Hi, we have a customer for a one-leg powered exoskeleton: a rental firm that lends gait trainers to rehab clinics. It goes on the right leg, over trousers and with the patient's own shoes, and helps the knee while people relearn to walk after a stroke. Plan for 200 a year. Units change patients every few weeks and get wiped and splashed daily. Leg padding must come off for washing, and their workshop must be able to change the drive's wearing parts with hand tools.

At the knee we need 10 Nm rated, 20 Nm peak and 360°/s. It must hold a light patient's lower leg out level: 4.5 kg, acting 190 mm below the knee. We want 2.5 hours of walking per charge, from the clinics' 25.2 V, 1.5 A chargers with the 5.5 x 2.1 mm plug. Keep everything worn under 3.5 kg, and no hard part more than 110 mm out from the skin beside the leg. Patients are 1.55 to 1.80 m tall, with waists of 85 to 98 cm, thighs of 45 to 54 and calves of 33 to 39. The knee must move from 5° to 110° of bend. The hip stays free, at least 15° back and 90° forward. A therapist has to be able to put it on someone who is sitting.

Safety: with the power gone, the leg must swing freely. A therapist must be able to stop it with a slap, without aiming, and the torque must stay off until someone deliberately restarts it. Nothing against the patient may pass 43 °C, the IEC 60601-1 limit for long contact. We're a small machining workshop: we can look after two new moulds at most, and two fitters do all the assembly.

---

**What the leg asks of the machine**

Holding the lower leg level takes 4.5 × 9.81 × 0.19 = 8.4 Nm, so the rated 10 Nm leaves 1.6 Nm for the calf side's own weight. Peak torque sizes the structure. The thigh cuff pushes about 168 mm above the knee: 20 / 0.168 = 119 N. The calf cuff takes that force and a moment of 20 + 119 × 0.136 = 36 Nm about the middle of its screws. Its shell must therefore reach well down the shin. A short cuff would dig in.

**Getting 24:1 beside a knee**

| Choice | Taken | Alternative | Why it loses |
|---|---|---|---|
| Reduction | 4:1 toothed belt, 6:1 planetary | No gears | At the same air-gap stress and length, 20 times the torque needs a rotor 40 × √20 = 179 mm across |
| | | Belt alone | With 18 teeth on the motor, the wheel has 432 teeth and is 413 mm across |
| | | Worm | A high-ratio worm locks when power fails |
| Motor place | Up the thigh, 124 mm from the knee | Stacked on the knee | 33 gearbox + 31 motor + 16 to the skin = 80 of the 110 mm, before a second gear stage, encoders and cover; side by side, both fit under a 54 mm face |
| Carrying the weight | Hung from a waist belt | Cuffs alone | Some 2 kg works down a tapering thigh at each step |
| Hip | Free pivot in flexible belting | Rigid hip frame | Needs a second hinge for sideways motion |

The motor is a 60 × 21 mm frameless kit rated at 0.5 Nm. With 88% assumed efficiency it gives 0.5 × 24 × 0.88 = 10.6 Nm at the knee, and 20.1 Nm from 0.95 Nm. At 360°/s it turns at 1,440 rpm. At 0.1 Nm/A its back voltage is about 15 V, below the pack's 21.6 V.

**Belt, gears and joint bearings**

Peak torque pulls the 9 mm belt with 0.95 / 0.00859 = 111 N, against 180 N allowed. Two bearings on a sliding stud tension its back.

The planetary has module 0.6 gears with 18, 36 and 90 teeth, 10 mm wide. Each sun mesh carries 20 / 6 / 0.0054 / 3 = 206 N, about 110 MPa at the tooth root, which suits case-hardened steel.

The cuff pushes at the leg's centre, well inboard of the drive. Two 40 x 52 x 7 bearings straddle the planets, 22.5 mm apart. The inner one sees 119 × 99 / 22.5 = 524 N, small for its size.

One encoder reads the motor. The other reads a rod that rises from the output through the hollow sun shaft, so the knee angle is absolute and no wire crosses the joint.

Two padded pins in closed tracks stop the knee at 2° and 122°. Both bear at either end: 20 / 0.036 / 2 = 278 N each. The tracks keep fingers and cloth out.

**Fitting many bodies**

I take the hip joint as 0.245 of body height above the knee: 380 mm at 1.55 m and 441 mm at 1.80 m. The strap slides in a channel of the thigh bar and sets the pivot from 342 to 452 mm in 10 mm steps.

Metal shells end at the front of the leg. A springy wing at the thigh and a soft flap at the calf go on from there, so the straps set the size. The thigh shell is 2.28 mm thick. The shin shell is 4.76 mm because it twists the knee's moment round to the link.

**Power, cable and the slap**

A 25.2 V charger fixes six lithium cells in series. They ride in a waist box, off the moving leg. One 7 mm cable runs along the belt and drops to an M12 elbow plug on the drive. Its spare length lies in snap clips, and it snaps out of its guide so the belt can open.

A 64 mm bar on the box rides on two switches. Hit at one end, it moves the near switch 2.5 × 40.5 / 57.5 = 1.8 mm, and 1 mm opens it. The loop shuts the gate drivers and drops a self-holding relay. Only a separate flush button restarts it.

**Pieces at 200 a year**

| Pieces | Material | Process and what it asks |
|---|---|---|
| Outer cover, waist box | ABS | The two moulds; 1° draft, walls of 2 and 2.2 mm |
| Inner cover, knee ring, guides, latch parts, box lid, stop bar | PA12 | Printed from nylon powder; undercuts are free |
| Frame, motor bell, gear lid, bridge, thigh bar | 6061-T6 | Milled; bearing seats and their pilots in one set-up |
| Carrier, pulleys, calf link | 7075-T6 | Turned or milled |
| Sun, planets | 16MnCr5 | Hobbed, hardened, ground |
| Ring gear | 42CrMo4 | Milled, then broached right through |
| Thigh and shin shells | 5052-H32; 7075-T6 | Cut, rolled, painted all over |
| Hip panel, inner wing | PP | Cut flat, formed hot |
| Hanging strap, hanger | Polyester belting | Cut flat |
| Liners, pads; straps | Foam; webbing | Cut flat |
| Stop pads | TPU | Sawn from tube |

Motor, bearings, belt, battery, buckles, latch, switches and connectors are bought.

**Building it and opening it again**

The carrier with its planets goes into the frame, then ring gear and lid. The motor is built aside and screwed down. Driver board, belt guard, pulleys, belt and bridge follow, then sensors and covers. Bar, link and cuffs go on next, and the waist belt last.

To change the drive belt, peel off the thigh liner and the knee pad and undo six cover screws. Holes in the thigh shell reach two of them, and holes in the link reach two more with the knee at 90°. The link leaves those two only 1 mm to back out, so they come last and push the cover off as they turn. Then the knee encoder board, magnet cup, two cable ties and the bridge come off, and the knee is zeroed again afterwards. The belt is 2.3 mm thick over its teeth and must squeeze off the small pulley through the 2 mm between its bonded flange and the wall that guards it. The end of the belt guard's fence is nearer still, 1.4 mm from the flange. Wall and fence must each leave 3 mm.

**Check against the brief**

| Target | Verdict |
|---|---|
| 10 Nm rated, 20 Nm peak | Met by calculation: 10.6 and 20.1 Nm; missed as a lasting 10 Nm |
| 360°/s | Voltage suffices; to be tested under load |
| 4.5 kg held level | Torque met: 8.4 of the rated 10 Nm; how long it holds before heat cuts the current is to be tested |
| 2.5 h | Missed: 3.5 Ah × 21.6 V / 30 W = 2.5 h, with no reserve for an aged pack or for the charging diode, which keeps the pack just short of full. 21700 cells of 5 Ah must go in: 5 × 21.6 / 30 = 3.6 h, for some 120 g and a larger box; to be tested |
| Charger | Met: matching jack |
| Under 3.5 kg | Met by estimate: 2.9 kg, and 3.0 with the larger cells, which leaves 0.5 for the larger box and the thicker link and shin shell; to be weighed |
| 110 mm from the skin | Met: 94 mm at the elbow plug, less with a straight one |
| Height | Met: pivot range 342 to 452 mm |
| Girths | Met: waist 75 to 110 cm, thigh 40 to 60, calf 30 to 44 |
| Knee 5 to 110° | Met: 2 to 122° |
| Hip 15° back, 90° forward | Met: 20° and 100° |
| Put on while sitting | Belt, leg loop and cuffs all open; to be tested with therapists |
| Free without power | No brake, and the gears can be driven backward; drag to be tested |
| Stop by a slap | Works wherever along the bar it is hit; whether a hand finds a 64 x 14 mm bar without aiming is to be tested |
| Wiping and splashing | Gasketed box with drains, but no gasket in the drive's covers, which need one, and a seal round the button; to be tested |
| 43 °C | The controller holds the frame under 41 °C; to be tested |
| Leg padding off for washing | Met: both liners and the knee pad peel off; the waist pad is sewn on and is only wiped |
| Wearing parts with hand tools | Met for tensioner and stop pads; missed for the drive belt, which is too thick to pass the small pulley's flange, and for the pressed-in bearings and the bonded small pulley. Motor and pulley must be swapped as one; other bearings need a hand-screwed press, yet to be designed |
| 200 a year, two moulds, two fitters | Two moulds: met. Assembly time to be tested |

These weak spots remain:
- The controller cuts current to stay cool, so rated torque won't last a whole charge. How long at a stretch do you need it?
- Heavier patients are helped, not carried, and a raised leg drops when power fails. On heat or a flat pack the controller must fade the torque over seconds; a slap still frees the leg at once.
- The soft cable loop swings out further than the hard parts, to about 138 mm from the skin. It can catch and cause a fall: a straight plug must replace the elbow, so that the cable rises along the hanging strap, and elastic keepers hold it there.
- The box has drain holes and must not be dipped.
- The calf link and shin shell have thin fatigue margins. I estimate 77 and 74 MPa when walking at rated torque, with up to 60° of bend, where about 90 is bearable for life. Nearer 90° of bend the link sees more. Both need a cycling test. A break could mean a fall: thicken both to a safety factor of 1.5 at 90° of bend.

I have still to work these changes into the model that follows; all of them, and the bearing press, hold up its release.

design.py (build123d, millimetres) builds the pieces and their assembly, and ends with product, the parts list, where each made piece names the folder of its shop programs. Its other words: bodies: what moves as one, the first standing still; joins: how the copies of a body hold; joints: a tree, each at 0 in the pose drawn; holds_by: the pair that keeps a setting, or hand, or load; stops: copies that meet at the end of a range; couples: gears, screws, belts and cables; followers: pushed along until they touch; cables: drawn only; order: each copy with the way it comes from, and how far; show: about six seconds of the product at work; stands: false if it is held, hung or bolted down; mounted: what a wall, door or bench holds; flexes: a piece that bends as the hinge; bends: pressed aside as the other moves; in_place: wound, tied or threaded where it sits; yearly: how many are made in a year; spec: the ratings, loads, sizes and flows of such a product; drives: what moves each axis; tools: tool points with their payload. Part 1 of 4:

FILE: design.py
"""Single-leg powered knee exoskeleton, right leg.

The drive is drawn in its own frame: origin on the knee axis at the back of the main frame,
x forward, y up the thigh, z outward. Cuffs and belt stand upright: x forward, y inward, z up.
"""
import functools
import math

from build123d import *


# ------------------------------------------------------------------ drawing aids
def polar(r, angle, centre=(0, 0)):
    return centre[0] + r * math.cos(math.radians(angle)), centre[1] + r * math.sin(math.radians(angle))


def spread(r, count, first=0):
    return [polar(r, first + k * 360 / count) for k in range(count)]


def paired(*spots, about=0):
    """Each (half distance, y) as two points, left and right of x = about."""
    return [(about + side * x, y) for x, y in spots for side in (-1, 1)]


def drawn(depth):
    """How far a moulded wall leans in over this depth."""
    return depth * math.tan(math.radians(DRAFT))


def shifted(spots, by):
    return [(x + by[0], y + by[1]) for x, y in spots]


def rounded(corners):
    """A face through corners (x, y, radius), counter-clockwise."""
    edges, ends = [], []
    for k, (x, y, r) in enumerate(corners):
        p = Vector(x, y)
        a, b = ((Vector(*corners[j % len(corners)][:2]) - p).normalized() for j in (k - 1, k + 1))
        half = math.acos(a.dot(b)) / 2
        ends.append((p + a * (r / math.tan(half)), p + (a + b).normalized() * (r / math.sin(half) - r), p + b * (r / math.tan(half))))
    for k, (start, middle, end) in enumerate(ends):
        edges.append(Edge.make_line(ends[k - 1][2], start))
        if corners[k][2]:
            edges.append(Edge.make_three_point_arc(start, middle, end))
    return Face(Wire(edges))


def symmetric(side, about=0):
    """Corners of the right side, from the bottom up, with their mirror images in x = about."""
    return [(about + way * x, y, r) for way in (1, -1) for x, y, r in side[::way]]


def oblong(x0, x1, y0, y1, r=0):
    return [(x0, y0, r), (x1, y0, r), (x1, y1, r), (x0, y1, r)]


def raise_face(face, z0, z1, mode=Mode.ADD):
    """Extrudes a face from z0 to z1 in the part being built."""
    extrude(face.moved(Pos(0, 0, z0)), z1 - z0, dir=(0, 0, 1), mode=mode)


def turn(profile, at=(0, 0), mode=Mode.ADD):
    """Revolves a half section (diameter, z) about an upright axis."""
    section = Face(Wire.make_polygon([(at[0] + d / 2, at[1], z) for d, z in profile]))
    revolve(section, Axis((*at, 0), (0, 0, 1)), mode=mode)


def bosses(spots, d, z0, z1, mode=Mode.ADD):
    with Locations(*((x, y, (z0 + z1) / 2) for x, y in spots)):
        Cylinder(d / 2, abs(z1 - z0), mode=mode)


def holes(spots, d, z0, z1):
    bosses(spots, d, z0, z1, Mode.SUBTRACT)


def seat(spots, d, mouth, floor):
    """Bores with a lead-in."""
    lead = math.copysign(LEAD, floor - mouth)
    for spot in spots:
        turn([(0, mouth), (d + 2 * LEAD, mouth), (d, mouth + lead), (d, floor), (0, floor)], spot, Mode.SUBTRACT)


def drilled(spots, d, mouth, floor):
    """Blind holes that end in the drill's point."""
    tip = floor + math.copysign(d * DRILL_POINT, floor - mouth)
    for spot in spots:
        turn([(0, mouth), (d, mouth), (d, floor), (0, tip)], spot, Mode.SUBTRACT)


def tapped(spots, m, mouth, floor):
    """Blind threads; the core hole goes three pitches further."""
    holes(spots, m, mouth, floor)
    drilled(spots, m - PITCH[m], mouth, floor + math.copysign(3 * PITCH[m], floor - mouth))


def countersunk(spots, m, face, far, d=None):
    d = d or CLEAR[m]
    cone = math.copysign((SINK[m] - d) / 2, far - face)
    for spot in spots:
        turn([(0, face), (SINK[m], face), (d, face + cone), (d, far), (0, far)], spot, Mode.SUBTRACT)


def lead_ins(spots, d, face, inward):
    """Chamfers the mouths of holes; inward is 1 or -1 along z."""
    for spot in spots:
        turn([(0, face), (d + 2 * LEAD, face), (0, face + inward * (d / 2 + LEAD))], spot, Mode.SUBTRACT)


def pierce(planes, d, depth=24):
    """Holes along the normals of the planes, to both sides."""
    with Locations(*planes):
        Cylinder(d / 2, depth, mode=Mode.SUBTRACT)


class Course:
    """A closed line round circles (x, y, radius), counter-clockwise, with a straight before each.
    A negative radius is passed on its other side. Stations count from x = zero on the first straight."""

    def __init__(self, circles, zero=None):
        self.circles, self.zero, self.runs = circles, zero, []
        heads = [math.atan2(b[1] - a[1], b[0] - a[0]) + math.asin((a[2] - b[2]) / math.dist(a[:2], b[:2])) for a, b in zip(circles[-1:] + circles, circles)]
        rim = lambda c, a: (c[0] + c[2] * math.sin(a), c[1] - c[2] * math.cos(a))
        head = heads[0]
        self.start = s = 0 if zero is None else rim(circles[-1], head)[0] - zero
        for k, circle in enumerate(circles):
            p, q, way = rim(circles[k - 1], head), rim(circle, head), math.copysign(1, circle[2])
            wrap = way * (way * (heads[(k + 1) % len(heads)] - head) % math.tau)
            self.runs += [(s, math.dist(p, q), p, head, 0), (s + math.dist(p, q), wrap * circle[2], q, head, circle[2])]
            s, head = s + math.dist(p, q) + wrap * circle[2], head + wrap
        self.length = s - self.start

    def laps(self, s):
        return math.floor((s - self.start) / self.length)

    def at(self, s, out=0):
        """x, y and heading at station s, out beyond the line."""
        laps = self.laps(s)
        s -= laps * self.length
        s0, _, (x, y), a, r = [run for run in self.runs if run[0] <= s + 1e-9][-1]
        b = a + (s - s0) / r if r else a
        x += r * (math.sin(b) - math.sin(a)) if r else (s - s0) * math.cos(a)
        y += r * (math.cos(a) - math.cos(b)) if r else (s - s0) * math.sin(a)
        return x + out * math.sin(b), y - out * math.cos(b), b + laps * math.tau

    def point(self, s, out=0, z=0):
        return Vector(*self.at(s, out)[:2], z)

    def plane(self, s, z, out=0):
        """x along the line, y up, z outward."""
        a = self.at(s)[2]
        return Plane(self.point(s, out, z), (math.cos(a), math.sin(a), 0), (math.sin(a), -math.cos(a), 0))

    def nearest(self, point):
        return min((k / 10 for k in range(round(self.length * 10))), key=lambda s: math.dist(self.at(s)[:2], (point.X, point.Y)))

    def stretches(self, s0, s1):
        """(from, to, radius) of each straight and arc between two stations."""
        cuts = [(max(s + lap * self.length, s0), min(s + long + lap * self.length, s1), r) for lap in (-1, 0, 1) for s, long, _, _, r in self.runs]
        return [cut for cut in cuts if cut[1] - cut[0] > 1e-6]

    def steps(self, s0, s1, out):
        """(length, radius) of each straight and arc beside the line, from one station to another, either way."""
        way = 1 if s1 > s0 else -1
        return [((b - a) * (1 + out / r), way * (r + out)) if r else (b - a, 0) for a, b, r in self.stretches(*sorted((s0, s1)))][::way]

    def edges(self, s0, s1, out):
        p = lambda s: self.point(s, out)
        return [Edge.make_three_point_arc(p(a), p((a + b) / 2), p(b)) if r else Edge.make_line(p(a), p(b)) for a, b, r in self.stretches(s0, s1)]

    def face(self, out=0):
        return Face(Wire(self.edges(self.start, self.start + self.length, out)))

    def strip(self, s0, s1, inner, outer):
        ends = [Edge.make_line(self.point(s, inner), self.point(s, outer)) for s in (s0, s1)]
        return Face(Wire([*self.edges(s0, s1, inner), ends[1], *self.edges(s0, s1, outer), ends[0]]))


class Trail(Course):
    """An open line from a point and a heading, in steps (length, radius)."""

    def __init__(self, x, y, heading, steps):
        self.runs, self.start, self.length = [], 0, 0
        for long, r in steps:
            self.runs.append((self.length, long, (x, y), heading, r))
            self.length += long
            x, y, heading = self.at(self.length)

    def laps(self, s):
        return 0


class Band:
    """Flat stock laid along a course, its inner face at out. Corners are (station, z, radius)."""

    hangs = False

    def __init__(self, course, out, thickness, corners):
        self.course, self.out, self.thickness, self.corners = course, out, thickness, corners
        self.middle = Course([(x, y, r + out + thickness / 2) for x, y, r in course.circles], course.zero)
        self.blank = rounded([(self.flat_x(s), z, r) for s, z, r in corners])

    def flat_x(self, s):
        return s + (self.out + self.thickness / 2) * self.course.at(s)[2]

    def solid(self):
        box, half = self.blank.bounding_box(), self.thickness / 2
        more = 0 if len(self.blank.edges()) == 4 else 1
        section = self.middle.strip(box.min.X - more, box.max.X + more, -half, half)
        sheet = Solid.extrude(section.moved(Pos(0, 0, box.min.Y - more)), (0, 0, box.size.Y + 2 * more))
        if not more:
            return sheet
        walls = []
        for edge in self.blank.edges():
            count = max(4, round(edge.length / 5))
            spots = [edge @ (k / count) for k in range(count + 1)]
            sides = [Edge.make_spline([self.middle.point(p.X, out, p.Y) for p in spots], parameters=list(range(count + 1))) for out in (-half - 1, half + 1)]
            walls.append(Face.make_surface_from_curves(*sides))
        return min(sheet.split(Shell(walls), Keep.ALL), key=lambda solid: solid.bounding_box().size.Z)

    def planes(self, spots):
        return [self.course.plane(s, z, self.out + self.thickness / 2) for s, z in spots]


class Strap(Band):
    """Webbing that lies on a course from its start to a buckle's bar, and turns outward round the bar.
    Its free end lies back along the course, or is folded on the bias and hangs down."""

    def __init__(self, course, heights, start, bar, free, hangs=False):
        self.course, self.heights, self.first, self.out, self.thickness = course, heights, start, 0, WEBBING
        self.way, self.hangs = (1 if bar > start else -1), hangs
        last, half = bar - self.way * BAR_FLAT, WEBBING / 2
        x, y, heading = course.at(last, half + TURN_R)
        self.bar = (x + self.way * BAR_FLAT * math.cos(heading), y + self.way * BAR_FLAT * math.sin(heading))
        turned = [*course.steps(start, last, half), (BAR_FLAT, 0), (math.pi * TURN_R, -self.way * TURN_R)]
        back = [(free, 0)] if hangs else [(BAR_FLAT, 0), *course.steps(last, bar - self.way * free, half + 2 * TURN_R)]
        x, y, heading = course.at(start, half)
        self.middle = Trail(x, y, heading + math.pi * (self.way < 0), turned + back)
        self.fold = sum(long for long, _ in turned) + FOLD_AFTER
        self.blank = rounded(oblong(0, self.middle.length, *heights))

    def flat_x(self, s):
        return sum(long for long, _ in self.course.steps(self.first, s, WEBBING / 2))

    def solid(self):
        (low, top), half = self.heights, WEBBING / 2
        with BuildPart() as strap:
            raise_face(self.middle.strip(0, self.fold if self.hangs else self.middle.length, -half, half), low, top)
            if self.hangs:
                end = bias_fold(top - low, self.middle.length - self.fold)
                add(self.middle.plane(self.fold, top) * (end.mirror(Plane.XY) if self.way > 0 else end))
        return strap.part


def bias_fold(wide, long):
    """Webbing that comes along +x with its upper edge on y = 0, folds over toward +z and leaves along -y."""
    half, slip, slant = WEBBING / 2, math.pi * TURN_R / math.sqrt(2), wide * math.sqrt(2)
    crease, end, rise = Plane((0, 0, TURN_R), (0, 0, -1), (1, -1, 0)), slip - long, math.pi * TURN_R / 2
    section = Face(Wire.make_polygon([(TURN_R - half, 0, 0), (TURN_R + half, 0, 0), (TURN_R + half, 0, slant), (TURN_R - half, 0, slant)]))
    with BuildPart() as fold:
        for place in (crease.location * Pos(0, 0, k * rise) * Rot(0, 0, 90 * k) for k in (0, 1)):
            sweep(section.moved(place), Edge.make_helix(4 * rise, rise, TURN_R).moved(place), is_frenet=True)
        raise_face(rounded([(0, 0, 0), (0, -wide, 0), (wide, -wide, 0)]), -half, half)
        raise_face(rounded([(slip, -slip, 0), (slip, end, 0), (slip + wide, end, 0), (slip + wide, -slip - wide, 0)]), 2 * TURN_R - half, 2 * TURN_R + half)
    return fold.part


def lobed(r, centres, lobe, blend):
    """A disc with round lugs, blended into it."""
    circles = []
    for x, y in sorted(centres, key=lambda c: math.atan2(c[1], c[0])):
        far, angle = math.hypot(x, y), math.degrees(math.atan2(y, x))
        half = math.degrees(math.acos((far**2 + (r + blend) ** 2 - (lobe + blend) ** 2) / (2 * far * (r + blend))))
        circles.append((Vector(x, y), angle, half))
    edges = []
    for k, (centre, angle, half) in enumerate(circles):
        _, before, before_half = circles[k - 1]
        start = angle - (angle - before) % 360 + before_half
        edges.append(Edge.make_three_point_arc(polar(r, start), polar(r, (start + angle - half) / 2), polar(r, angle - half)))
        touches = []
        for side in (-1, 1):
            pivot, foot = Vector(polar(r + blend, angle + side * half)), Vector(polar(r, angle + side * half))
            touches.append(pivot + (centre - pivot).normalized() * blend)
            edges.append(Edge.make_three_point_arc(foot, pivot + (foot + touches[-1] - pivot * 2).normalized() * blend, touches[-1]))
        edges.append(Edge.make_three_point_arc(touches[0], centre + centre.normalized() * lobe, touches[1]))
    return Face(Wire(edges))


def flank(teeth, root, tip, thickness, steps=2):
    """(radius, half angle) up one involute flank."""
    base, involute = MODULE * teeth / 2 * math.cos(PRESSURE_ANGLE), lambda a: math.tan(a) - a
    half = lambda r: math.degrees(thickness / (MODULE * teeth) + involute(PRESSURE_ANGLE) - involute(math.acos(min(base / r, 1))))
    low = max(root, base)
    return [(r, half(r)) for r in [root] * (root < base) + [low + (tip - low) * k / steps for k in range(steps + 1)]]


def gear_face(teeth, root, tip, thickness):
    """Involute teeth, the first on +x."""
    side, edges = flank(teeth, root, tip, thickness), []
    for k in range(teeth):
        rise, fall = ([polar(r, k * 360 / teeth + way * a) for r, a in side] for way in (-1, 1))
        for points in (rise, fall):
            edges += [Edge.make_line(*points[:2])] * (len(points) > 3) + [Edge.make_three_point_arc(*points[-3:])]
        edges += [Edge.make_line(rise[-1], fall[-1]), Edge.make_line(fall[0], polar(root, (k + 1) * 360 / teeth - side[0][1]))]
    return Face(Wire(edges))


def spur_face(teeth):
    return gear_face(teeth, MODULE * (teeth / 2 - 1.25), MODULE * (teeth / 2 + 1), math.pi * MODULE / 2 - BACKLASH)


def hexagon(across):
    return rounded([(x, y, 0) for x, y in spread(across / math.sqrt(3), 6, 30)])


# ------------------------------------------------------------------ shop standards
PITCH = {2: 0.4, 2.5: 0.45, 3: 0.5, 4: 0.7}
CLEAR = {2: 2.4, 2.5: 2.9, 3: 3.4, 4: 4.5}
SINK = {3: 6.72, 4: 8.96}  # ISO 10642 heads
DRILL_POINT = 0.182  # 140 degrees, as a share of the diameter
LEAD = 0.3  # lead-in chamfer
PRESS, SLIP, DOWEL_GRIP = 0.007, 0.015, 0.025  # bearings sit on k5 and in N7; one ring of each pair slides, in G7 or on f6; dowels in holes reamed under size
DRAFT = 1  # degrees, on moulded walls
BOND = 0.04  # play of bonded seats
RIVET_HOLE, PILOT_HOLE = 3.2, 2.3  # for 3 mm rivets and 2.9 mm tapping screws
GLAND_HOLE = 12.4  # M12 panel threads
WASHER, BROAD_WASHER = (3.2, 7, 0.5), (3.2, 9, 0.8)  # ISO 7089 and ISO 7093, M3

# ------------------------------------------------------------------ pose and axes
KNEE_HEIGHT = 305.2  # over the shin liner's lower edge
THIGH_LEAN, KNEE_BEND = 5, 10
KNEE_RANGE, HIP_BACK, HIP_FORWARD, HIP_IN, HIP_OUT = 120, 20, 100, 10, 30
KNEE_SHORT = 2  # the stop pads touch this much before the knee is straight; peak torque squeezes them by less
MID = 10  # the housing's centre line lies ahead of the knee axis
HIP_PIVOT = (MID, 342)
MOTOR = (MID, 124)

# ------------------------------------------------------------------ covers
BARREL_R, HALF_WIDTH, HOUSING_TOP, CORNER_R, WAIST_R = 45, 35, 168, 8, 50
CORNER_CUT = (9, 12.5)
HOUSING = Course([
    (0, 0, BARREL_R),
    (MID + HALF_WIDTH - CORNER_R, HOUSING_TOP - CORNER_R - CORNER_CUT[1], CORNER_R),
    (MID + HALF_WIDTH - CORNER_R - CORNER_CUT[0], HOUSING_TOP - CORNER_R, CORNER_R),
    (MID - HALF_WIDTH + CORNER_R + CORNER_CUT[0], HOUSING_TOP - CORNER_R, CORNER_R),
    (MID - HALF_WIDTH + CORNER_R, HOUSING_TOP - CORNER_R - CORNER_CUT[1], CORNER_R),
    (MID - HALF_WIDTH - WAIST_R, 60, -WAIST_R)])
WALL, BACK, SEAM, FACE = 2, 2.5, 3, 54
FACET_LOW, FACET_IN, FACET_BLEND = 42, 5.5, 6
BROW_Y, BROW_DROP = 136, 7  # the face falls away toward the top
COVER_SCREWS = [*paired((40, 0)), *paired((29.6, 76), (25, 155), about=MID)]
COVER_BOSS_D, CORED_TO, INSERT_D, INSERT_L = 7, 44, 4, 6
COVER_HOLE_D = 3.6  # ISO 273 coarse, for the scatter between a moulding and a print
COVER_ROOT_R = WALL / 2  # inside, where the face meets the facets
BUTTON, BUTTON_D, BUTTON_PLAY = (MID, 116), 14, 0.4
LAMPS, LAMP_D = [(MID + 8, 68 + 14 * k) for k in range(3)], 2
SOCKET_Z = 34
SOCKET_SEAT = Plane(Pos(MID, HOUSING_TOP - drawn(SOCKET_Z - SEAM), SOCKET_Z) * Rot(DRAFT - 90, 0, 0))
RING_D, RING_TOP_D, RING_FOOT, RING_TOP = 78, 58, 57, 67
RIBS, RIB_DEPTH, RIB_TWIST = 48, 0.9, 14
RING_PILOT_D, RING_BORE, RING_SCREWS = 48, 43, spread(29, 3, 30)
CAP_D, CAP_SEAT, CAP_TOP = 52, 65.5, 68
CAP_PROFILE = [(0, CAP_SEAT), (CAP_D, CAP_SEAT), (CAP_D, CAP_TOP - 0.8), (CAP_D - 1.6, CAP_TOP), (0, CAP_TOP)]

# ------------------------------------------------------------------ planetary stage, 6:1
MODULE, PRESSURE_ANGLE, BACKLASH = 0.6, math.radians(20), 0.04
SUN_TEETH, PLANET_TEETH = 18, 36
RING_TEETH = SUN_TEETH + 2 * PLANET_TEETH
GEAR_RATIO = 1 + RING_TEETH / SUN_TEETH
GEAR_LOW, GEAR_HIGH, TOOTH_LEAD = 12, 22, 0.5
FIRST_PLANET = 90
PLANETS = spread(MODULE * (SUN_TEETH + PLANET_TEETH) / 2, 3, FIRST_PLANET)
PLANET_PIN, CAGE = (5, 20), (5, 8, 10)  # ISO 8734 dowel; needle cage K 5 x 8 x 10
THRUST_WASHER = (5.05, 10, 0.3)  # DIN 988 shim
OUTPUT_BEARING, SMALL_BEARING, BRIDGE_BEARING = (40, 52, 7), (8, 16, 5), (6, 13, 5)  # 6808, 688, 686
OUTPUT_SEAT, SMALL_SEAT = (size[1] - PRESS for size in (OUTPUT_BEARING, SMALL_BEARING))
BRIDGE_SEAT = BRIDGE_BEARING[1] - PRESS  # the bridge lifts off the sun shaft with its bearing, and frees the belt and the large pulley
OUTPUT_SLIDE, SMALL_SLIDE = (size[1] + SLIP for size in (OUTPUT_BEARING, SMALL_BEARING))
WAVE_GAP, WAVE_SQUEEZE = 0.8, 0.2  # a wave washer presses on the sliding ring
OUTPUT_WAVE, MOTOR_WAVE = (48, 51.6, 0.4, 4), (13.2, 15.8, 0.2, 3)  # bore, diameter, thickness, waves
INNER_BEARING_Z, OUTER_BEARING_Z, SUN_BEARING_Z = 1.5, 24, 23
GEAR_OD, LUG_R, LUG_BLEND, GEAR_SCREWS = 64, 4, 5, spread(32, 6, 30)
GEAR_PILOT_D, GEAR_SEAT, LID_SEAT, PILOT_DEPTH = 59, 13.5, 20.5, 2.2
RING_SPACE = (RING_TEETH, MODULE * (RING_TEETH / 2 - 1), MODULE * (RING_TEETH / 2 + 1.25), math.pi * MODULE / 2 + BACKLASH)
LID_FLANGE, LID_BOSS_D, LID_TOP, LIP_D = 25.5, 57, 33.3, 49
JOURNAL_D, CARRIER_D = OUTPUT_BEARING[0] + PRESS, 43
LINK_OUT, LINK_T = -3.5, 6
FLANGE_PILOT_D, FLANGE_PILOT_L, FLANGE_SCREWS, FLANGE_THREAD = 20, 2, spread(15, 6), 7.5
LINK_PILOT_FLOOR = LINK_OUT - FLANGE_PILOT_L - 0.3
CARRIER_FACE, CAP_FACE = GEAR_LOW - 0.5, GEAR_HIGH + 0.5
CARRIER_POSTS, CARRIER_POST_D, POST_THREAD = spread(17, 3, FIRST_PLANET + 60), 8, 8
PIN_FLOOR, ROD_FLOOR, ROD = 7, 3.5, (3, 50)
ROD_GRIP = 0.01  # a light press fit: the slender rod carries only the magnet and must stay straight
CARRIER_TOP = OUTER_BEARING_Z + OUTPUT_BEARING[2]
LID_FLOOR = CARRIER_TOP + WAVE_GAP
CAP_LIP_D, CAP_SCREW_SEAT, CAP_SCREW_BORE = 13, 27.5, 6
CARRIER_CAP_SCREWS = spread(16, 3, FIRST_PLANET + 60)
SUN_BORE, SUN_COLLAR_D, HEX, HEX_PLAY = 3.6, 9.2, 7, 0.1

# ------------------------------------------------------------------ belt stage, GT3 of 3 mm pitch, 4:1
BELT_PITCH, BELT_TEETH, BELT_WIDTH, BELT_CORD, BELT_BACK = 3, 130, 9, 0.38, 0.8  # it may pull 180 N; peak torque asks 111
LARGE_TEETH, SMALL_TEETH = 72, 18
LARGE_R, SMALL_R = (teeth * BELT_PITCH / math.tau for teeth in (LARGE_TEETH, SMALL_TEETH))
TOOTH_HIGH, TOOTH_R, TOOTH_FLANK = 1.14, 0.85, 14  # the belt's 3MGT tooth
GROOVE_DEEP, GROOVE_R, GROOVE_MOUTH, TIP_R = 1.2, 0.9, 2.4, 0.25  # the pulleys' 3MGT groove
PULLEY_LOW, PULLEY_HIGH = 33.1, 42.5
LARGE_RIM_ID, LARGE_WEB, LARGE_HUB_D, LARGE_NOSE_D, LARGE_FLOAT = 61, 39.5, 15, 10, 0.3
LARGE_WINDOWS, LARGE_WINDOW_D = spread(19, 6), 15
SMALL_FLANGE_D, SMALL_FLANGE_T, SMALL_SPIGOT_D, SMALL_TOP = 21, 1, 10, 44.6
MAGNET, MOTOR_MAGNET_Z = (6, 2.5), 42.3
IDLER, IDLER_TRAVEL, IDLER_COLLAR_D, IDLER_FLATS = (-11, 92), (-13.2, -7.7), 10.5, 9  # its slot takes up 1.5 mm of belt
CLIP, CLIP_GROOVE, CLIP_EDGE = (6, 12, 0.7, 5.3), 0.75, 1.25  # DIN 6799 6
IDLER_LOW = PULLEY_HIGH - 2 * SMALL_BEARING[2]
STUD_LOW = IDLER_LOW - CLIP_GROOVE - CLIP_EDGE
BELT = Course([(0, 0, LARGE_R), (*MOTOR, SMALL_R), (*IDLER, -SMALL_BEARING[1] / 2 - BELT_BACK)])

# ------------------------------------------------------------------ motor
STATOR_D, STATOR_BORE, STACK_LOW, STACK_HIGH, WINDING = 60, 41, 11, 25, (42, 56, 3.5)
ROTOR_D, ROTOR_BORE = 40, 30  # the rated 0.5 Nm ask 14 kPa of the air gap, which a shut motor gives for long
HUB_LOW, HUB_HIGH, HUB_CUP_D, HUB_WEB = STACK_LOW - 1.5, STACK_HIGH - 1, 27, 3  # the rotor sits on a cupped hub of its shaft
LAND, BELL_D, BELL_ROOM_D, BELL_CEILING, BELL_TOP, BELL_FLANGE = 7, 64, 58, 29, 31, 11
BELL_SCREWS, BELL_EAR_R, BELL_HUB_D = paired((23.5, -28), (14, 34)), 3.5, 22
BELL_VENTS, BELL_VENT_D = spread(22, 6, -30)[1:], 9
LEAD_HOLE, LEAD_HOLE_D = polar(21, -30), 15  # the motor's plug passes it
GUARD_R, GUARD_T, GUARD_ARC = 13.5, 2, (10, 170)  # a wall that keeps the socket's leads off the small pulley
BELL_POST, BELL_POST_THREAD = polar(27, 120), 6.5  # the bridge's third foot
REAR_BEARING_Z, FRONT_BEARING_Z = 2, 25
REAR_FLOOR = REAR_BEARING_Z - WAVE_GAP
SPIGOT_ID, SPIGOT_TOP = 57, 8.5
SHAFT_END_D, SHAFT_FLAT = 6, 2.5

# ------------------------------------------------------------------ frame and bridge
PLATE, FRAME_IN = 4, WALL + 0.3
STOP_PIN, STOP_PAD_D, STOP_R, STOP_BOSS_D, KNOCK_OUT_D = (6, 18), 10, 36, 10, 2.5
STOP_PAD_BORE = 5.5  # hard polyurethane, stretched over the pin
STOP_ANGLES, STOP_TRACK_DEEP, STOP_PLAY = (-60, 120), 4.5, 0.5  # both pins run in closed tracks of the link's disc, and share the load at either end
STOPS = [polar(STOP_R, angle) for angle in STOP_ANGLES]
STOP_LOW = LINK_OUT - STOP_TRACK_DEEP + STOP_PLAY
STOP_FLOOR = STOP_LOW + STOP_PIN[1]
LINK_HUB_D, LINK_WIDTH, LINK_END, LINK_BLEND = 88, 25, -176, 12
LINK_KEY_HOLES = [(0, x) for x, _ in COVER_SCREWS[:2]]  # with the knee at a right angle they lie over the cover's screws
POSTS, POST_D, POST_SUNK, POST_END_THREAD = [(MID, 44), (MID, 87)], 8, 0.8, 10
BRIDGE_LOW, BRIDGE_HIGH, BRIDGE_BOSS_D, BRIDGE_BOSS_TOP, BRIDGE_LIP_D = 44, 47, 19, 50.4, 10
BRIDGE_BEARING_Z = BRIDGE_LOW + 0.4  # clear of the sun shaft's shoulder
SHELF_X, LEDGE_X, TIE_SPAN, TIE_HOLE_D = 34, -17, 8.7, 3  # the socket's leads cross the belt on a shelf, the knee encoder's crosses the pulley on a ledge, both tied down
TIES = [(SHELF_X - TIE_SPAN, 100), (LEDGE_X + TIE_SPAN, 38)]
BRIDGE_OUTLINE = [(LEDGE_X, -12, 8), (17, -12, 8), (17, 16, 20), (SHELF_X, 42, 10), (SHELF_X, 135, 5), (9, 135, 8), (1, 152, 4), (-8, 152, 4), (-8, 138, 8),
                  (-3, 129, 8), (-3, 107, 8), (-17, 100, 3), (-17, 84, 3), (-3, 76, 8), (-3, 42, 5), (LEDGE_X, 42, 2)]
BRIDGE_FEET = [*POSTS, *shifted([BELL_POST], MOTOR)]
IDLER_SLOT = oblong(IDLER_TRAVEL[0] - CLEAR[3] / 2, IDLER_TRAVEL[1] + CLEAR[3] / 2, IDLER[1] - CLEAR[3] / 2, IDLER[1] + CLEAR[3] / 2, 1.6)
IDLER_WAY = oblong(-24, IDLER_TRAVEL[1] + 6, IDLER[1] - IDLER_FLATS / 2 - 0.1, IDLER[1] + IDLER_FLATS / 2 + 0.1, 3.5)  # it keeps the stud from turning
BRIDGE_WINDOWS = [oblong(MID - 6.5, MID + 6.5, 52, 79, 4), oblong(MID - 6.5, MID + 6.5, 95, 131, 4)]
BRAKE_LAND, BRAKE_SCREW, CUT_OUT_SCREW = oblong(26, MID + HALF_WIDTH - FRAME_IN, 4.5, 36, 2.5), (38.5, 30.8), (37.4, 8.2)
CUT_OUT, CUT_OUT_HOLE_IN, CUT_OUT_TAB, CUT_OUT_LEGS, LEG_STEP = (16, 10.2, 4.5), 3, 1.3, (15, 7.5), 2.54  # TO-220, with its legs bent up
BRAKE_RESISTOR, BRAKE_HOLE_IN = (16.2, 10.4, 3.2), 3.7  # TO-220
TOP_LAND = oblong(MID - 19.5, MID + 19.5, 138, HOUSING_TOP - FRAME_IN, 2)
BAR_SCREWS = paired((14, 104), (14, 144), about=MID)

# ------------------------------------------------------------------ belt guard
DECK_T, FENCE_GAP, FENCE_TOP, FENCE_ENDS = 1.2, 3, 42.8, (232, 326)  # the fence follows the belt's front run between these stations
FENCE_FEET = [BELT.at(s, FENCE_GAP + DECK_T)[:2] for s in FENCE_ENDS]
DECK = [*((x, y, 0) for x, y in FENCE_FEET), (MID, FENCE_FEET[1][1], 0), (MID, 111, 0), (4, 111, 2), (4, 88, 4), (-21, 66, 3), (-22, 48, 20), (-28, FENCE_FEET[0][1], 3)]
WELL = [(-17.5, 37, 3), (26, 37, 3), (20.5, 80, 3), (0.5, 80, 3)]  # inside the belt's loop
GUARD_SCREWS, GUARD_BOSS_D = paired((8, 40.5), about=MID), 6.5

# ------------------------------------------------------------------ boards
BOARD_T = 1.6
DRIVER_Z, DRIVER_BOSS_D, DRIVER_SCREWS = SPIGOT_TOP, 6, paired((26.5, 44), (26.5, 86), about=MID)
DRIVER_OUTLINE = [(x + MID, y, r) for x, y, r in [
    (-31, 39.5, 2), (-5, 39.5, 1), (-5, 49, 4), (5, 49, 4), (5, 39.5, 1), (31, 39.5, 2), (31, 71.5, 1), (25, 71.5, 3), (25, 80.5, 3), (31, 80.5, 1), (31, 90.5, 2),
    (5, 90.5, 1), (5, 82, 4), (-5, 82, 4), (-5, 90.5, 1), (-31, 90.5, 2), (-31, 80.5, 1), (-25, 80.5, 3), (-25, 71.5, 3), (-31, 71.5, 1)]]
HEAT_PAD, HEAT_PAD_T = oblong(MID + 3, MID + 21, 60, 78, 3), 2  # soft gap filler, squeezed by a quarter
SENSOR_OUTLINE, SENSOR_SCREWS, SENSOR_HOLE_D = oblong(MID - 13, MID + 13, 54, 135, 3), paired((10, 60), (10, 124), about=MID), 7
KNEE_BOARD_OUTLINE, KNEE_BOARD_SCREWS, SPACER = oblong(-17, 17, -9, 11, 4), paired((13, 0)), (4, 3, 12)  # across flats, stud, height
KNEE_BOARD_Z = BRIDGE_HIGH + SPACER[2]
CUP_D, CUP_LOW, CUP_SEAT, CUP_TOP, CUP_BORE, CUP_SCREW_Z = 9, 50, 54.5, 56.7, 3.1, 52
# Plugs in their sockets: length, width, height, and where each stands on its board
XT30, VH3, GH4, SH6, SH12, PH2 = (10.2, 5.2, 16), (11.8, 8.5, 16.5), (8.3, 4.3, 7), (8, 2.9, 4.3), (14, 2.9, 4.3), (6, 4.5, 8)
POWER_IN, PHASES, BUS_IN, SENSOR_IN, KNEE_IN = (36, 58.5), (25, 84), (25, 45), (10, 54), (-8, 48)
XH2, SH2, PH3 = (7.4, 5.8, 9.8), (4, 2.9, 4.3), (8, 4.5, 8)
BRAKE_OUT, WINDING_IN, CUT_OUT_IN = (0.8, 44.6), (-17, 50.8), (36, 50.2)
SENSOR_OUT, KNEE_OUT = (MID, 66), (0, 7.5)
XT30_PINS, VH3_PINS = paired((2.5, 0)), [(3.96 * k, 0.55) for k in (-1, 0, 1)]
KEY_SWITCH = (5, 5, 1.5)

# ------------------------------------------------------------------ hanging strap and hip pivot
STRAP_T, STRAP_PLAY, STRAP_NOTCH, NOTCH_DEEP, HOLE_STEP = 3, 0.3, 18, 2.5, 10
STRAP_Z = -STRAP_T - STRAP_PLAY
# The strap's tail slides in a channel of the thigh bar. Its holes set the hip pivot 342 to 452 above the knee, for wearers up to 1.85 m
TAIL_WIDTH, TAIL_END, TAIL_TOP, TAIL_HOLES, STRAP_SCREWS = 20, 58, 161, 12, paired((5, 178), about=MID)
STRAP_SETTINGS = [HOLE_STEP * k for k in range(TAIL_HOLES)]
TAIL_FACE = STRAP_Z + STRAP_T - 0.4  # the washers squeeze the strap
STRAP_SIDE = [(TAIL_WIDTH / 2, TAIL_END, 6), (TAIL_WIDTH / 2, TAIL_TOP, 6), (25, 184, 14), (16, 238, 120), (11.5, 286, 150), (18, 336, 40), (16, 359, 14)]
LATTICE_FROM, LATTICE_ROWS, LATTICE_STEP, LATTICE_HOLE, LATTICE_RIM = 191, 15, (10, 6.5), (5.6, 2.6), 3
HANGER_GAP, HANGER_WIDTH, HANGER_TOP, HANGER_HOLES = 1.7, 30, 100, 7
HANGER_Z = STRAP_T + HANGER_GAP
HANGER_OUTLINE = symmetric([(HANGER_WIDTH / 2, -17, 14), (HANGER_WIDTH / 2, HANGER_TOP, 3)])
HANGER_VENTS, VENT_D = paired(*((8, 15 + HOLE_STEP * k) for k in range(6))), 3
PIVOT_D, PIVOT_STOP_D, PIVOT_BACK, PIVOT_FACE, PIVOT_PLAY = 7, 5, -3, -0.4, 0.1
PIVOT_TOP, PIVOT_SCREWS = HANGER_Z + STRAP_T - 0.4, [(0, 0), (0, HOLE_STEP)]  # the washers seat on the spigots and squeeze the hanger
PIVOT_OUTLINE = oblong(-8, 8, -8, 16, 7.5)
BUSH_D, BUSH_GRIP, BUSH_FLANGE_D, BUSH_PEG, BUSH_PEG_D = 10, 0.08, 29, (0, -11), 4  # shut in between hanger and plate; the peg keeps it from turning
BUSH_LOW, BUSH_TOP = PIVOT_FACE + 0.2, HANGER_Z - 0.2

# ------------------------------------------------------------------ cuffs: (station round the leg, height, corner radius)
WEBBING, SHELL_T, SHIN_T, SADDLE_T, BAR_T = 1.5, 2.28, 4.76, 3.04, 5 - STRAP_Z  # the shin shell carries the knee's moment down to the lower strap
BUCKLE_BAR_D, BAR_FLAT, FOLD_AFTER = 3, 2, 9  # webbing turns round the bar of a ladder lock
TURN_R = (BUCKLE_BAR_D + WEBBING) / 2
CUFF_SETTINGS = (0, 10)  # each cuff can be screwed on a step further from the knee
THIGH_SCREWS = [(0, z) for z in (114, 144, 184)]
BAR_HALF, BAR_LOW, BAR_TOP = 20, 94, 204
BAR_OUTLINE, BAR_HOLES = symmetric([(BAR_HALF, BAR_LOW, 6), (BAR_HALF, HOUSING_TOP, 30), (14, BAR_TOP, 6)], MID), [z + step for _, z in THIGH_SCREWS for step in CUFF_SETTINGS]
TAIL_WAY = TAIL_WIDTH / 2 + STRAP_PLAY
BAR_CHANNEL = symmetric([(TAIL_WAY, BAR_LOW - 8, 0), (TAIL_WAY, TAIL_TOP - 1, 3), (BAR_HALF + 8, TAIL_TOP - 1, 0), (BAR_HALF + 8, BAR_TOP + 8, 0)], MID)
KEY_HOLES = [(x - MID, y - step) for x, y in COVER_SCREWS[-2:] for step in CUFF_SETTINGS]  # the cover comes off with the cuff in place
THIGH_Y = BAR_T + SADDLE_T
THIGH_CIRCLES = [(26, THIGH_Y + 76, 76), (-22, THIGH_Y + 82, 70), (-79, THIGH_Y + 46, 30), (-6, THIGH_Y + 200, 200)]
THIGH_COURSE = Course(THIGH_CIRCLES, MID)
# The metal ends at the front of the thigh. A springy wing goes on round the inner side, so the strap sizes the cuff: 400 to 600 round
SHELL_END, INNER_WING_T, INNER_WING_LAP, INNER_WING_END, INNER_WING_FLAT = 160, 1.5, 32, 228, 3
THIGH_SHELL = Band(THIGH_COURSE, -SHELL_T, SHELL_T, [(-70, 94, 24), (60, 102, 300), (SHELL_END, 117, 10), (SHELL_END, 220, 10), (70, 231, 300), (-100, 200, 5)])
INNER_WING_BOW = (*polar(INNER_WING_FLAT, math.degrees(THIGH_COURSE.at(SHELL_END)[2]), THIGH_CIRCLES[0]), THIGH_CIRCLES[0][2])
INNER_WING = Band(Course([THIGH_CIRCLES[0], INNER_WING_BOW, *THIGH_CIRCLES[1:]], MID), -SHELL_T - INNER_WING_T, INNER_WING_T, [
    (SHELL_END - INNER_WING_LAP, 112, 10), (INNER_WING_END, 128, 25), (INNER_WING_END, 212, 25), (SHELL_END - INNER_WING_LAP, 224, 10)])
# Each liner stands 3 or more past its shell all round
THIGH_LINER = Band(THIGH_COURSE, -SHELL_T - 8, 8, [(-73, 89, 26), (50, 93, 150), (240, 112, 30), (240, 226, 30), (135, 262, 90), (0, 222, 100), (-105, 203, 8)])
SADDLE = Band(THIGH_COURSE, 0, SADDLE_T, [(-16, 104, 5), (54, 109, 8), (54, 128, 8), (32, 132, 9), (32, 200, 9), (56, 204, 8), (56, 223, 8), (-16, 210, 5)])
SADDLE_RIVETS, WING_RIVETS, THIGH_BUCKLE_RIVETS = [(45, 119), (47, 213)], [(-74, 158), (-74, 184)], [(141, 158), (141, 184)]
THIGH_STRAP_Z, THIGH_BUCKLE = (146, 196), (148, 176)
STRAP_COURSE = Course([(x, y, r - (SHELL_T + WEBBING) * (k > 1)) for k, (x, y, r) in enumerate(THIGH_CIRCLES)], MID)
on_strap = lambda s: STRAP_COURSE.nearest(THIGH_COURSE.point(s))
THIGH_STRAP = Strap(STRAP_COURSE, THIGH_STRAP_Z, on_strap(-62), on_strap(THIGH_BUCKLE[0] + 14), 140)
THIGH_STRAP_RIVETS = [(on_strap(s), z) for s, z in WING_RIVETS]

CALF_R, CALF_FLAT = 62, 13
CALF_COURSE = Course([(side * CALF_FLAT, CALF_R + LINK_T - LINK_OUT, CALF_R) for side in (1, -1)], 0)
# The shell ends just past the crest of the shin; the liner goes on as a soft flap that the strap draws in, for calves 300 to 440 round
# Its rear edge stays 32 from the thigh shell with the knee fully bent, and only soft webbing lies behind it
SHIN_REAR, SHIN_END = -26, 136
SHIN_SHELL = Band(CALF_COURSE, -SHIN_T, SHIN_T, [(SHIN_REAR, -172, 10), (72, -190, 18), (78, -294, 16), (SHIN_END, -294, 16), (SHIN_END, -117, 10), (110, -122, 50), (25, -102, 80), (SHIN_REAR, -109, 8)])
SHIN_LINER = Band(CALF_COURSE, -SHIN_T - 6, 6, [
    (SHIN_REAR - 4, -175, 12), (68, -193, 18), (74, -300, 16), (SHIN_END + 8, -300, 16), (SHIN_END + 10, -193, 14), (190, -187, 12), (190, -87, 20), (130, -70, 90), (40, -78, 60), (SHIN_REAR - 4, -103, 10)])
CALF_SCREWS = paired(*((6.5, z) for z in (-112, -160)))  # a pair above the calf strap and a pair below it
LINK_HOLES = [(x, z - step) for x, z in CALF_SCREWS for step in CUFF_SETTINGS]
SHIN_VENTS = [(34 + 6 * j, -128 - 8 * k - 4 * (j % 2)) for j in range(3) for k in range(4)]
CALF_STRAP_RIVETS, HOOK_RIVETS, ANKLE_RIVETS = [(-19, -126), (-19, -146)], [(64, -127), (64, -145)], [(106, -221), (106, -245)]
CALF_STRAP_Z, ANKLE_STRAP_Z, ANKLE_BUCKLE = (-155, -117), (-258, -208), (22, 62)
CALF_BUCKLE, JAW = (144, 180), 14  # at the inner front, away from the fold of the knee; it sets the size, and the dial pulls the last 14 mm tight
TUCK = (SHIN_T + WEBBING) / 2  # the strap's fixed end lies inside the shell
CALF_STRAP_COURSE = Course([(x, y + TUCK, r - TUCK) for x, y, r in CALF_COURSE.circles], 0)
CALF_STRAP = Strap(CALF_STRAP_COURSE, CALF_STRAP_Z, -6, CALF_STRAP_COURSE.nearest(CALF_COURSE.point(CALF_BUCKLE[1] - 10)) - CALF_STRAP_COURSE.length, 90)
DIAL_STRAP = Band(CALF_COURSE, 0, WEBBING, oblong(100, CALF_BUCKLE[0] + JAW + 2, *CALF_STRAP_Z))
ANKLE_STRAP = Strap(CALF_COURSE, ANKLE_STRAP_Z, ANKLE_BUCKLE[1] - JAW - 2, ANKLE_BUCKLE[0] + 10 + CALF_COURSE.length, 110)
DIAL, DIAL_D, DIAL_HIGH, HOOK = (120, sum(CALF_STRAP_Z) / 2), 26, 22, (70, 86)
KNEE_PAD_D, KNEE_PAD_T = LINK_HUB_D, 6
THIGH_TAB, CALF_TAB = 3.8, 3  # under the buckles' rivets

# ------------------------------------------------------------------ waist belt: heights from the hip pivot
PANEL_T, PAD_T = 1.5, 10
WAIST_COURSE = Course([(16, 105, 105), (51, 160, 70), (-9, 220, 70), (-33, 190, 100), (-33, 100, 100)], 0)
LAP = WAIST_COURSE.length
PAD_ENDS, BUCKLE_AT = (206, 282 - LAP), 230  # stations of the belt's opening and of its buckle, which the raised thigh passes; it fits 750 to 1100 round
BELT_PAD = Band(WAIST_COURSE, -PANEL_T - PAD_T, PAD_T, [
    (PAD_ENDS[1], 102, 20), (-135, 102, 60), (-72, 26, 55), (28, 24, 70), (100, 100, 70), (PAD_ENDS[0], 102, 20), (PAD_ENDS[0], 178, 20),
    (90, 194, 200), (-32, 184, 70), (-92, 240, 50), (-400, 240, 50), (-490, 190, 70), (PAD_ENDS[1], 178, 20)])
LUMBAR_STAY = [(-176, 204, 6), (-180, 234, 6), (-290, 234, 6), (-294, 204, 6)]
HIP_PANEL = Band(WAIST_COURSE, -PANEL_T, PANEL_T, [
    (284 - LAP, 106, 12), (-128, 112, 60), (-66, 40, 45), (24, 37, 55), (80, 104, 50), (144, 106, 10), (144, 178, 14),
    (96, 184, 100), (10, 172, 200), (-125, 204, 100), *LUMBAR_STAY, (-440, 204, 60), (-510, 176, 60), (284 - LAP, 176, 12)])
PANEL_VENT_AREAS = [[(-112, 124), (-62, 56), (-44, 52), (-44, 160), (-112, 176)], [(40, 76), (64, 106), (64, 160), (40, 160)]]
PANEL_VENT_STEP, PANEL_RIVETS = (9, 12), paired((34, 167))
LATCH_BACKING = Band(WAIST_COURSE, -2 * PANEL_T, PANEL_T, oblong(-42, 42, 128, 172, 5))  # it spreads the leg unit's weight into the panel, under the pad
WAIST_STRAP_Z, WAIST_BUCKLE = (108, 158), (BUCKLE_AT - 22, BUCKLE_AT + 22)
WAIST_FREE = 170
RIGHT_STRAP = Strap(WAIST_COURSE, WAIST_STRAP_Z, 70, WAIST_BUCKLE[0] + 7, WAIST_FREE, hangs=True)
LEFT_STRAP = Strap(WAIST_COURSE, WAIST_STRAP_Z, 304, WAIST_BUCKLE[1] - 7, WAIST_FREE, hangs=True)
LOOP_FRONT, LOOP_REAR, LOOP_FRONT_R, LOOP_REAR_R, LOOP_LOW, LOOP_TOP, LOOP_WIDTH = 192, -207, 135, 100, -60, 140, 20
LOOP_Y = WAIST_COURSE.point(LOOP_REAR).Y
LOOP_ENDS = [WAIST_COURSE.point(s, out).X for s, out in ((LOOP_FRONT, -PANEL_T), (LOOP_REAR, 0))]  # on the pad in front, on the panel behind
LOOP_BENDS = [(LOOP_ENDS[0] - LOOP_FRONT_R, LOOP_LOW + LOOP_FRONT_R, LOOP_FRONT_R), (LOOP_ENDS[1] + LOOP_REAR_R, LOOP_LOW + LOOP_REAR_R, LOOP_REAR_R)]
LOOP_COURSE = Course([LOOP_BENDS[0], *((x, y + 200, r) for x, y, r in LOOP_BENDS), LOOP_BENDS[1]], 0)
LOOP_REACH = [x + side * (r * math.pi / 2 + LOOP_TOP - y) for (x, y, r), side in zip(LOOP_BENDS, (1, -1))]
LOOP_BUCKLE, LOOP_TAB, LOOP_RIVET_STEP = (LOOP_REACH[1] - 12, LOOP_REACH[1] + 28), 16, 12
LOOP_RIVETS = paired((LOOP_RIVET_STEP / 2, LOOP_TOP + LOOP_REACH[1] - LOOP_BUCKLE[0] + LOOP_TAB / 2), about=LOOP_REAR)
LEG_LOOP = Strap(LOOP_COURSE, (-LOOP_WIDTH / 2, LOOP_WIDTH / 2), LOOP_REACH[0], LOOP_BUCKLE[1] - 7, 200)
GUIDE, GUIDE_CABLE, GUIDE_SCREWS = (74, 96, 138), (9.5, 146), [(85, 121), (126, 133)]
CABLE_D, GUIDE_MOUTH, GUIDE_FLANGE = 7, 6.2, (71, 104, 168)

# A bight of spare cable lies in two snap clips on the left hip. Drawn shorter it gives 340, and 480 out of the clips; the widest waist takes 280, the longest thigh 110
CLIPS, CLIP_WIDTH, CLIP_RUNS, CLIP_OUT, CLIP_WALL, CLIP_JAW, BIGHT_END = (470, 600), 12, (138, 184), 7, 1.6, 2.6, 640
CLIP_MIDDLE, BIGHT_R, CLIP_HOLES = sum(CLIP_RUNS) / 2, (CLIP_RUNS[1] - CLIP_RUNS[0]) / 2, [(0, -8), (0, 8)]
CLIP_RIVETS = [spot for s in CLIPS for spot in shifted(CLIP_HOLES, (s - LAP, CLIP_MIDDLE))]

# ------------------------------------------------------------------ latch: x forward, y up, z outward
LATCH_HEIGHT, BLOCK_T, BLOCK_HALF, BLOCK_Y = 128, 12, 26, (6, 38)
RAIL, RAIL_END, SLIDE_PLAY = (10, 14, 7.2), -22, 0.3  # dovetail
RAIL_LEAD, RAIL_TAPER = 2, 5  # the rail's end narrows and the groove's mouth widens by so much, over this length
SLIDER_SIDE = [(19, -52, 5), (19, -26, 6), (BLOCK_HALF, -14, 4), (BLOCK_HALF, BLOCK_Y[0], 1.5)]
BLOCK_SCREWS, KEEPER_SCREWS, LATCH_SCREWS = paired((7, 12), (19, 31)), paired((16, 15)), paired((19, -4))
HANGER_RIVETS = paired((9, -45))
LATCH_SHEET, BAIL_D, BAIL_HALF, BAIL_Z, HOOK_BACK = 1.2, 2.4, 11.8, 5, 13

# ------------------------------------------------------------------ waist box: x along the belt, y up, z outward
BOX_AT, BOX_SIZE, BOX_WALL, BOX_R, BOX_LID_T = (349, 122), (82, 114, 43), 2.2, 6, 3.5
BOX_RIVETS, BOX_SCREWS = paired((14, 21), (14, 43)), paired((35.5, -51.5), (35.5, 0), (35.5, 51.5))
BOX_BOSS_D, BOX_CORED, BOX_PILOT = 7, 31, 10
PACK, PACK_Y, PACK_PAD_T = (57, 70, 38), -18.5, 4  # six 18650 cells
POWER_OUTLINE, POWER_SCREWS, POWER_Z = oblong(-30, 30, 19, 51, 2), paired((26, 23), (26, 47)), 9
PACK_IN, POWER_OUT, BUS_OUT, STOP_IN, START_IN, CHARGE_IN = (16.5, 24), (-16.5, 24), (-21, 40), (25.7, 40), (-18.4, 47), (17.4, 40)
GLAND_AT, JACK_AT, START_AT, STOP_AT = (29, 15), (38, 33), (33, 28), 32  # (y, z) on the side walls, z on the top
STOP_BAR, STOP_TRAVEL = (64, 14, 9), 2.5
STOP_SWITCHES = paired((15, 0))
FINGERS, FINGER, FINGER_REACH, FINGER_PLAY, BAR_LIP = paired((25.5, 0)), (7, 3), 4.5, 0.3, 1.5  # two fingers of the lid keep the stop bar from outside
FINGER_LOW = STOP_TRAVEL + BAR_LIP
SWITCH_NECK, SWITCH_THREAD, SWITCH_NOSE, SWITCH_DEEP, PLUNGER, PLUNGER_FLOOR = 7, 2.2, (6, 6.8), 18, (4, 23), -16
JACK_DEEP, START_DEEP = 13, 14
SEAL_T, SEAL, SWITCH_SEAL, JACK_SEAL, PANEL_SEAL = 1, 0.8, (7, 11), (8, 12), (12, 17)  # flat rubber rings: free and squeezed thickness, then bore and diameter
SEAL_BED = (SEAL_T - SEAL) / 2
GASKET_T, GASKET_ROOM, GASKET_WIDTH = 2, 1.4, 2.4  # closed-cell foam; the lid seats on the screw bosses
DRAINS, DRAIN_Z, DRAIN_D = paired((27, 0)), 4.2, 2.5  # in the bottom wall


# ================================================================== covers
def housing_body(inset, low):
    """The faceted outer shape, or the room inside it."""
    slope, crease, top = math.atan2(BROW_DROP, HOUSING_TOP - BROW_Y), FACET_LOW - inset / 4, FACE - inset
    facet = FACET_IN * (top - crease) / (FACE - FACET_LOW)
    with BuildPart() as body:
        loft([HOUSING.face(-inset - drawn(min(z, crease) - SEAM) - more).moved(Pos(0, 0, z)) for z, more in ((low, 0), (crease, 0), (top, facet))], ruled=True)
        split(bisect_by=Plane((0, BROW_Y, FACE), z_dir=(0, math.sin(slope), math.cos(slope))).offset(-inset), keep=Keep.BOTTOM)
    return body.part


def cover_skin():
    body = housing_body(0, SEAM)
    with BuildPart() as skin:
        add(body)
        fillet([e for e in skin.edges() if e.center().Z > FACET_LOW - 0.1 and e.bounding_box().max.Z < FACET_LOW + 0.1], FACET_BLEND)
    return skin.part


def pillar(course, at, d, z0, z1):
    """A screw boss that is joined fully to the wall; it widens from z0 to z1."""
    toward = course.point(course.nearest(Vector(at))) - Vector(at)
    sections = [Plane((*at, z), x_dir=toward, z_dir=(0, 0, 1)) * rounded([(-r, -r, r - 0.1), (d, -r, 0), (d, r, 0), (-r, r, r - 0.1)]) for z in (z0, z1) for r in [d / 2 + drawn(abs(z - z0)) * 0.6]]
    return Solid.make_loft([face.outer_wire() for face in sections], ruled=True)


def cover_room():
    """All that the core keeps free: the inside, the holes in the face and the notch at the strap."""
    inside = housing_body(WALL, SEAM)
    with BuildPart() as room:
        add(inside)
        fillet([e for e in room.edges() if e.bounding_box().min.Z > FACET_LOW], COVER_ROOT_R)
        for at in COVER_SCREWS:
            add(pillar(HOUSING, at, COVER_BOSS_D, PLATE, FACE), mode=Mode.SUBTRACT)
            turn([(0, SEAM), (INSERT_D, SEAM), (INSERT_D, PLATE + INSERT_L), (INSERT_D - 1.2 * drawn(CORED_TO - PLATE - INSERT_L), CORED_TO), (0, CORED_TO)], at)
        for spots, d in (([(0, 0)], RING_PILOT_D), (RING_SCREWS, CLEAR[3]), ([BUTTON], BUTTON_D + 0.6), (LAMPS, LAMP_D + 0.1)):
            bosses(spots, d, FACE - WALL - 1, FACE)
        raise_face(rounded(oblong(MID - STRAP_NOTCH, MID + STRAP_NOTCH, HOUSING_TOP - WALL - 1, HOUSING_TOP + 1)), SEAM, SEAM + NOTCH_DEEP)
    return room.part


def make_outer_cover():
    skin, room = cover_skin(), cover_room()
    with BuildPart() as cover:
        add(skin)
        add(room, mode=Mode.SUBTRACT)
        pierce([SOCKET_SEAT], GLAND_HOLE, 3 * WALL)
    return cover.part


def make_inner_cover():
    with BuildPart() as cover:
        raise_face(HOUSING.face(), -BACK, SEAM)
        chamfer(cover.edges().group_by(Axis.Z)[0], 1)
        raise_face(HOUSING.face(-WALL), 0, SEAM, Mode.SUBTRACT)
        for half, low in ((BAR_HALF + 0.3, BAR_LOW - 0.3), (TAIL_WAY, TAIL_END - 1)):  # room for the thigh bar and the strap's tail
            raise_face(rounded(oblong(MID - half, MID + half, low, HOUSING_TOP + 10, 6)), -BACK, 0, Mode.SUBTRACT)
        raise_face(rounded(oblong(MID - STRAP_NOTCH + 0.2, MID + STRAP_NOTCH - 0.2, HOUSING_TOP - WALL, HOUSING_TOP - 0.2)), SEAM, SEAM + NOTCH_DEEP - 0.2)  # it shuts the outer cover's notch
        holes([(0, 0)], OUTPUT_BEARING[0] + 2, -BACK, 0)
        holes(STOPS, STOP_PIN[0] + 0.8, -BACK, 0)
        countersunk(COVER_SCREWS, 3, -BACK, 0, COVER_HOLE_D)
    return cover.part


def make_knee_ring():
    def ribbed(d, z, twist):
        step = 360 / RIBS
        return Face(Wire.make_polygon([(*polar(d / 2 - sunk, (k + part) * step + twist), z) for k in range(RIBS) for part, sunk in ((0, 0), (0.45, 0), (0.6, RIB_DEPTH), (0.85, RIB_DEPTH))]))

    with BuildPart() as ring:
        loft([ribbed(RING_D, FACE, 0), ribbed(RING_D, RING_FOOT, RIB_TWIST / 6), ribbed(RING_TOP_D + 2, RING_TOP - 1, RIB_TWIST)], ruled=True)
        turn([(0, RING_TOP - 1), (RING_TOP_D - 0.5, RING_TOP - 1), (RING_TOP_D - 2, RING_TOP), (0, RING_TOP)])
        bosses([(0, 0)], RING_PILOT_D - 0.6, FACE - 1.5, FACE)
        holes([(0, 0)], RING_BORE, FACE - WALL, RING_TOP)
        holes([(0, 0)], CAP_D + 0.4, CAP_SEAT, RING_TOP)
        holes(RING_SCREWS, PILOT_HOLE, FACE, FACE + 8)
    return ring.part


def make_knee_cap():
    with BuildPart() as cap:
        turn(CAP_PROFILE)
    return cap.part


BUTTON_FOOT = BRIDGE_HIGH + BOARD_T + KEY_SWITCH[2]
BUTTON_RIM = FACE - WALL - BUTTON_PLAY
BUTTON_PROFILE = [(0, BUTTON_FOOT), (4, BUTTON_FOOT), (4, BUTTON_RIM - 0.9), (BUTTON_D + 3, BUTTON_RIM - 0.9), (BUTTON_D + 3, BUTTON_RIM), (BUTTON_D, BUTTON_RIM),
                  (BUTTON_D, FACE + 0.2), (BUTTON_D - 1, FACE + 0.7), (0, FACE + 0.7)]


def make_button():
    with BuildPart() as button:
        turn(BUTTON_PROFILE)
    return button.part


# ================================================================== frame and gearbox
FRAME_BLEND = 2.5


def blended(faces, r):
    """The union of the faces, with its inside corners rounded for the cutter."""
    with BuildSketch() as sketch:
        add(faces)
        offset(amount=r)
        offset(amount=-r)
    return sketch.sketch


def disc(d, at=(0, 0)):
    return Face(Wire.make_circle(d / 2, Plane((*at, 0))))


def gear_outline():
    return lobed(GEAR_OD / 2, GEAR_SCREWS, LUG_R, LUG_BLEND)


def bell_outline():
    return lobed(BELL_D / 2, BELL_SCREWS, BELL_EAR_R, LUG_BLEND)


def knee_land():
    return blended([gear_outline(), *(disc(STOP_BOSS_D, spot) for spot in STOPS)], FRAME_BLEND).face()


def frame_lands():
    """What stands above the plate: under the gears and stops, the brake resistor and its cut-out, the motor and the driver board."""
    ribs = [rounded(oblong(x - DRIVER_BOSS_D / 2, x + DRIVER_BOSS_D / 2, y - DRIVER_BOSS_D / 2, MOTOR[1] - 14, 2.9)) for x, y in DRIVER_SCREWS[2:]]
    motor = blended([bell_outline().moved(Pos(MOTOR)), rounded(TOP_LAND), *ribs], FRAME_BLEND)
    knee = blended([knee_land(), rounded(BRAKE_LAND)], FRAME_BLEND - 0.05)
    return [*knee.faces(), *motor.faces(), rounded(HEAT_PAD), *(disc(DRIVER_BOSS_D, spot) for spot in DRIVER_SCREWS[:2])]
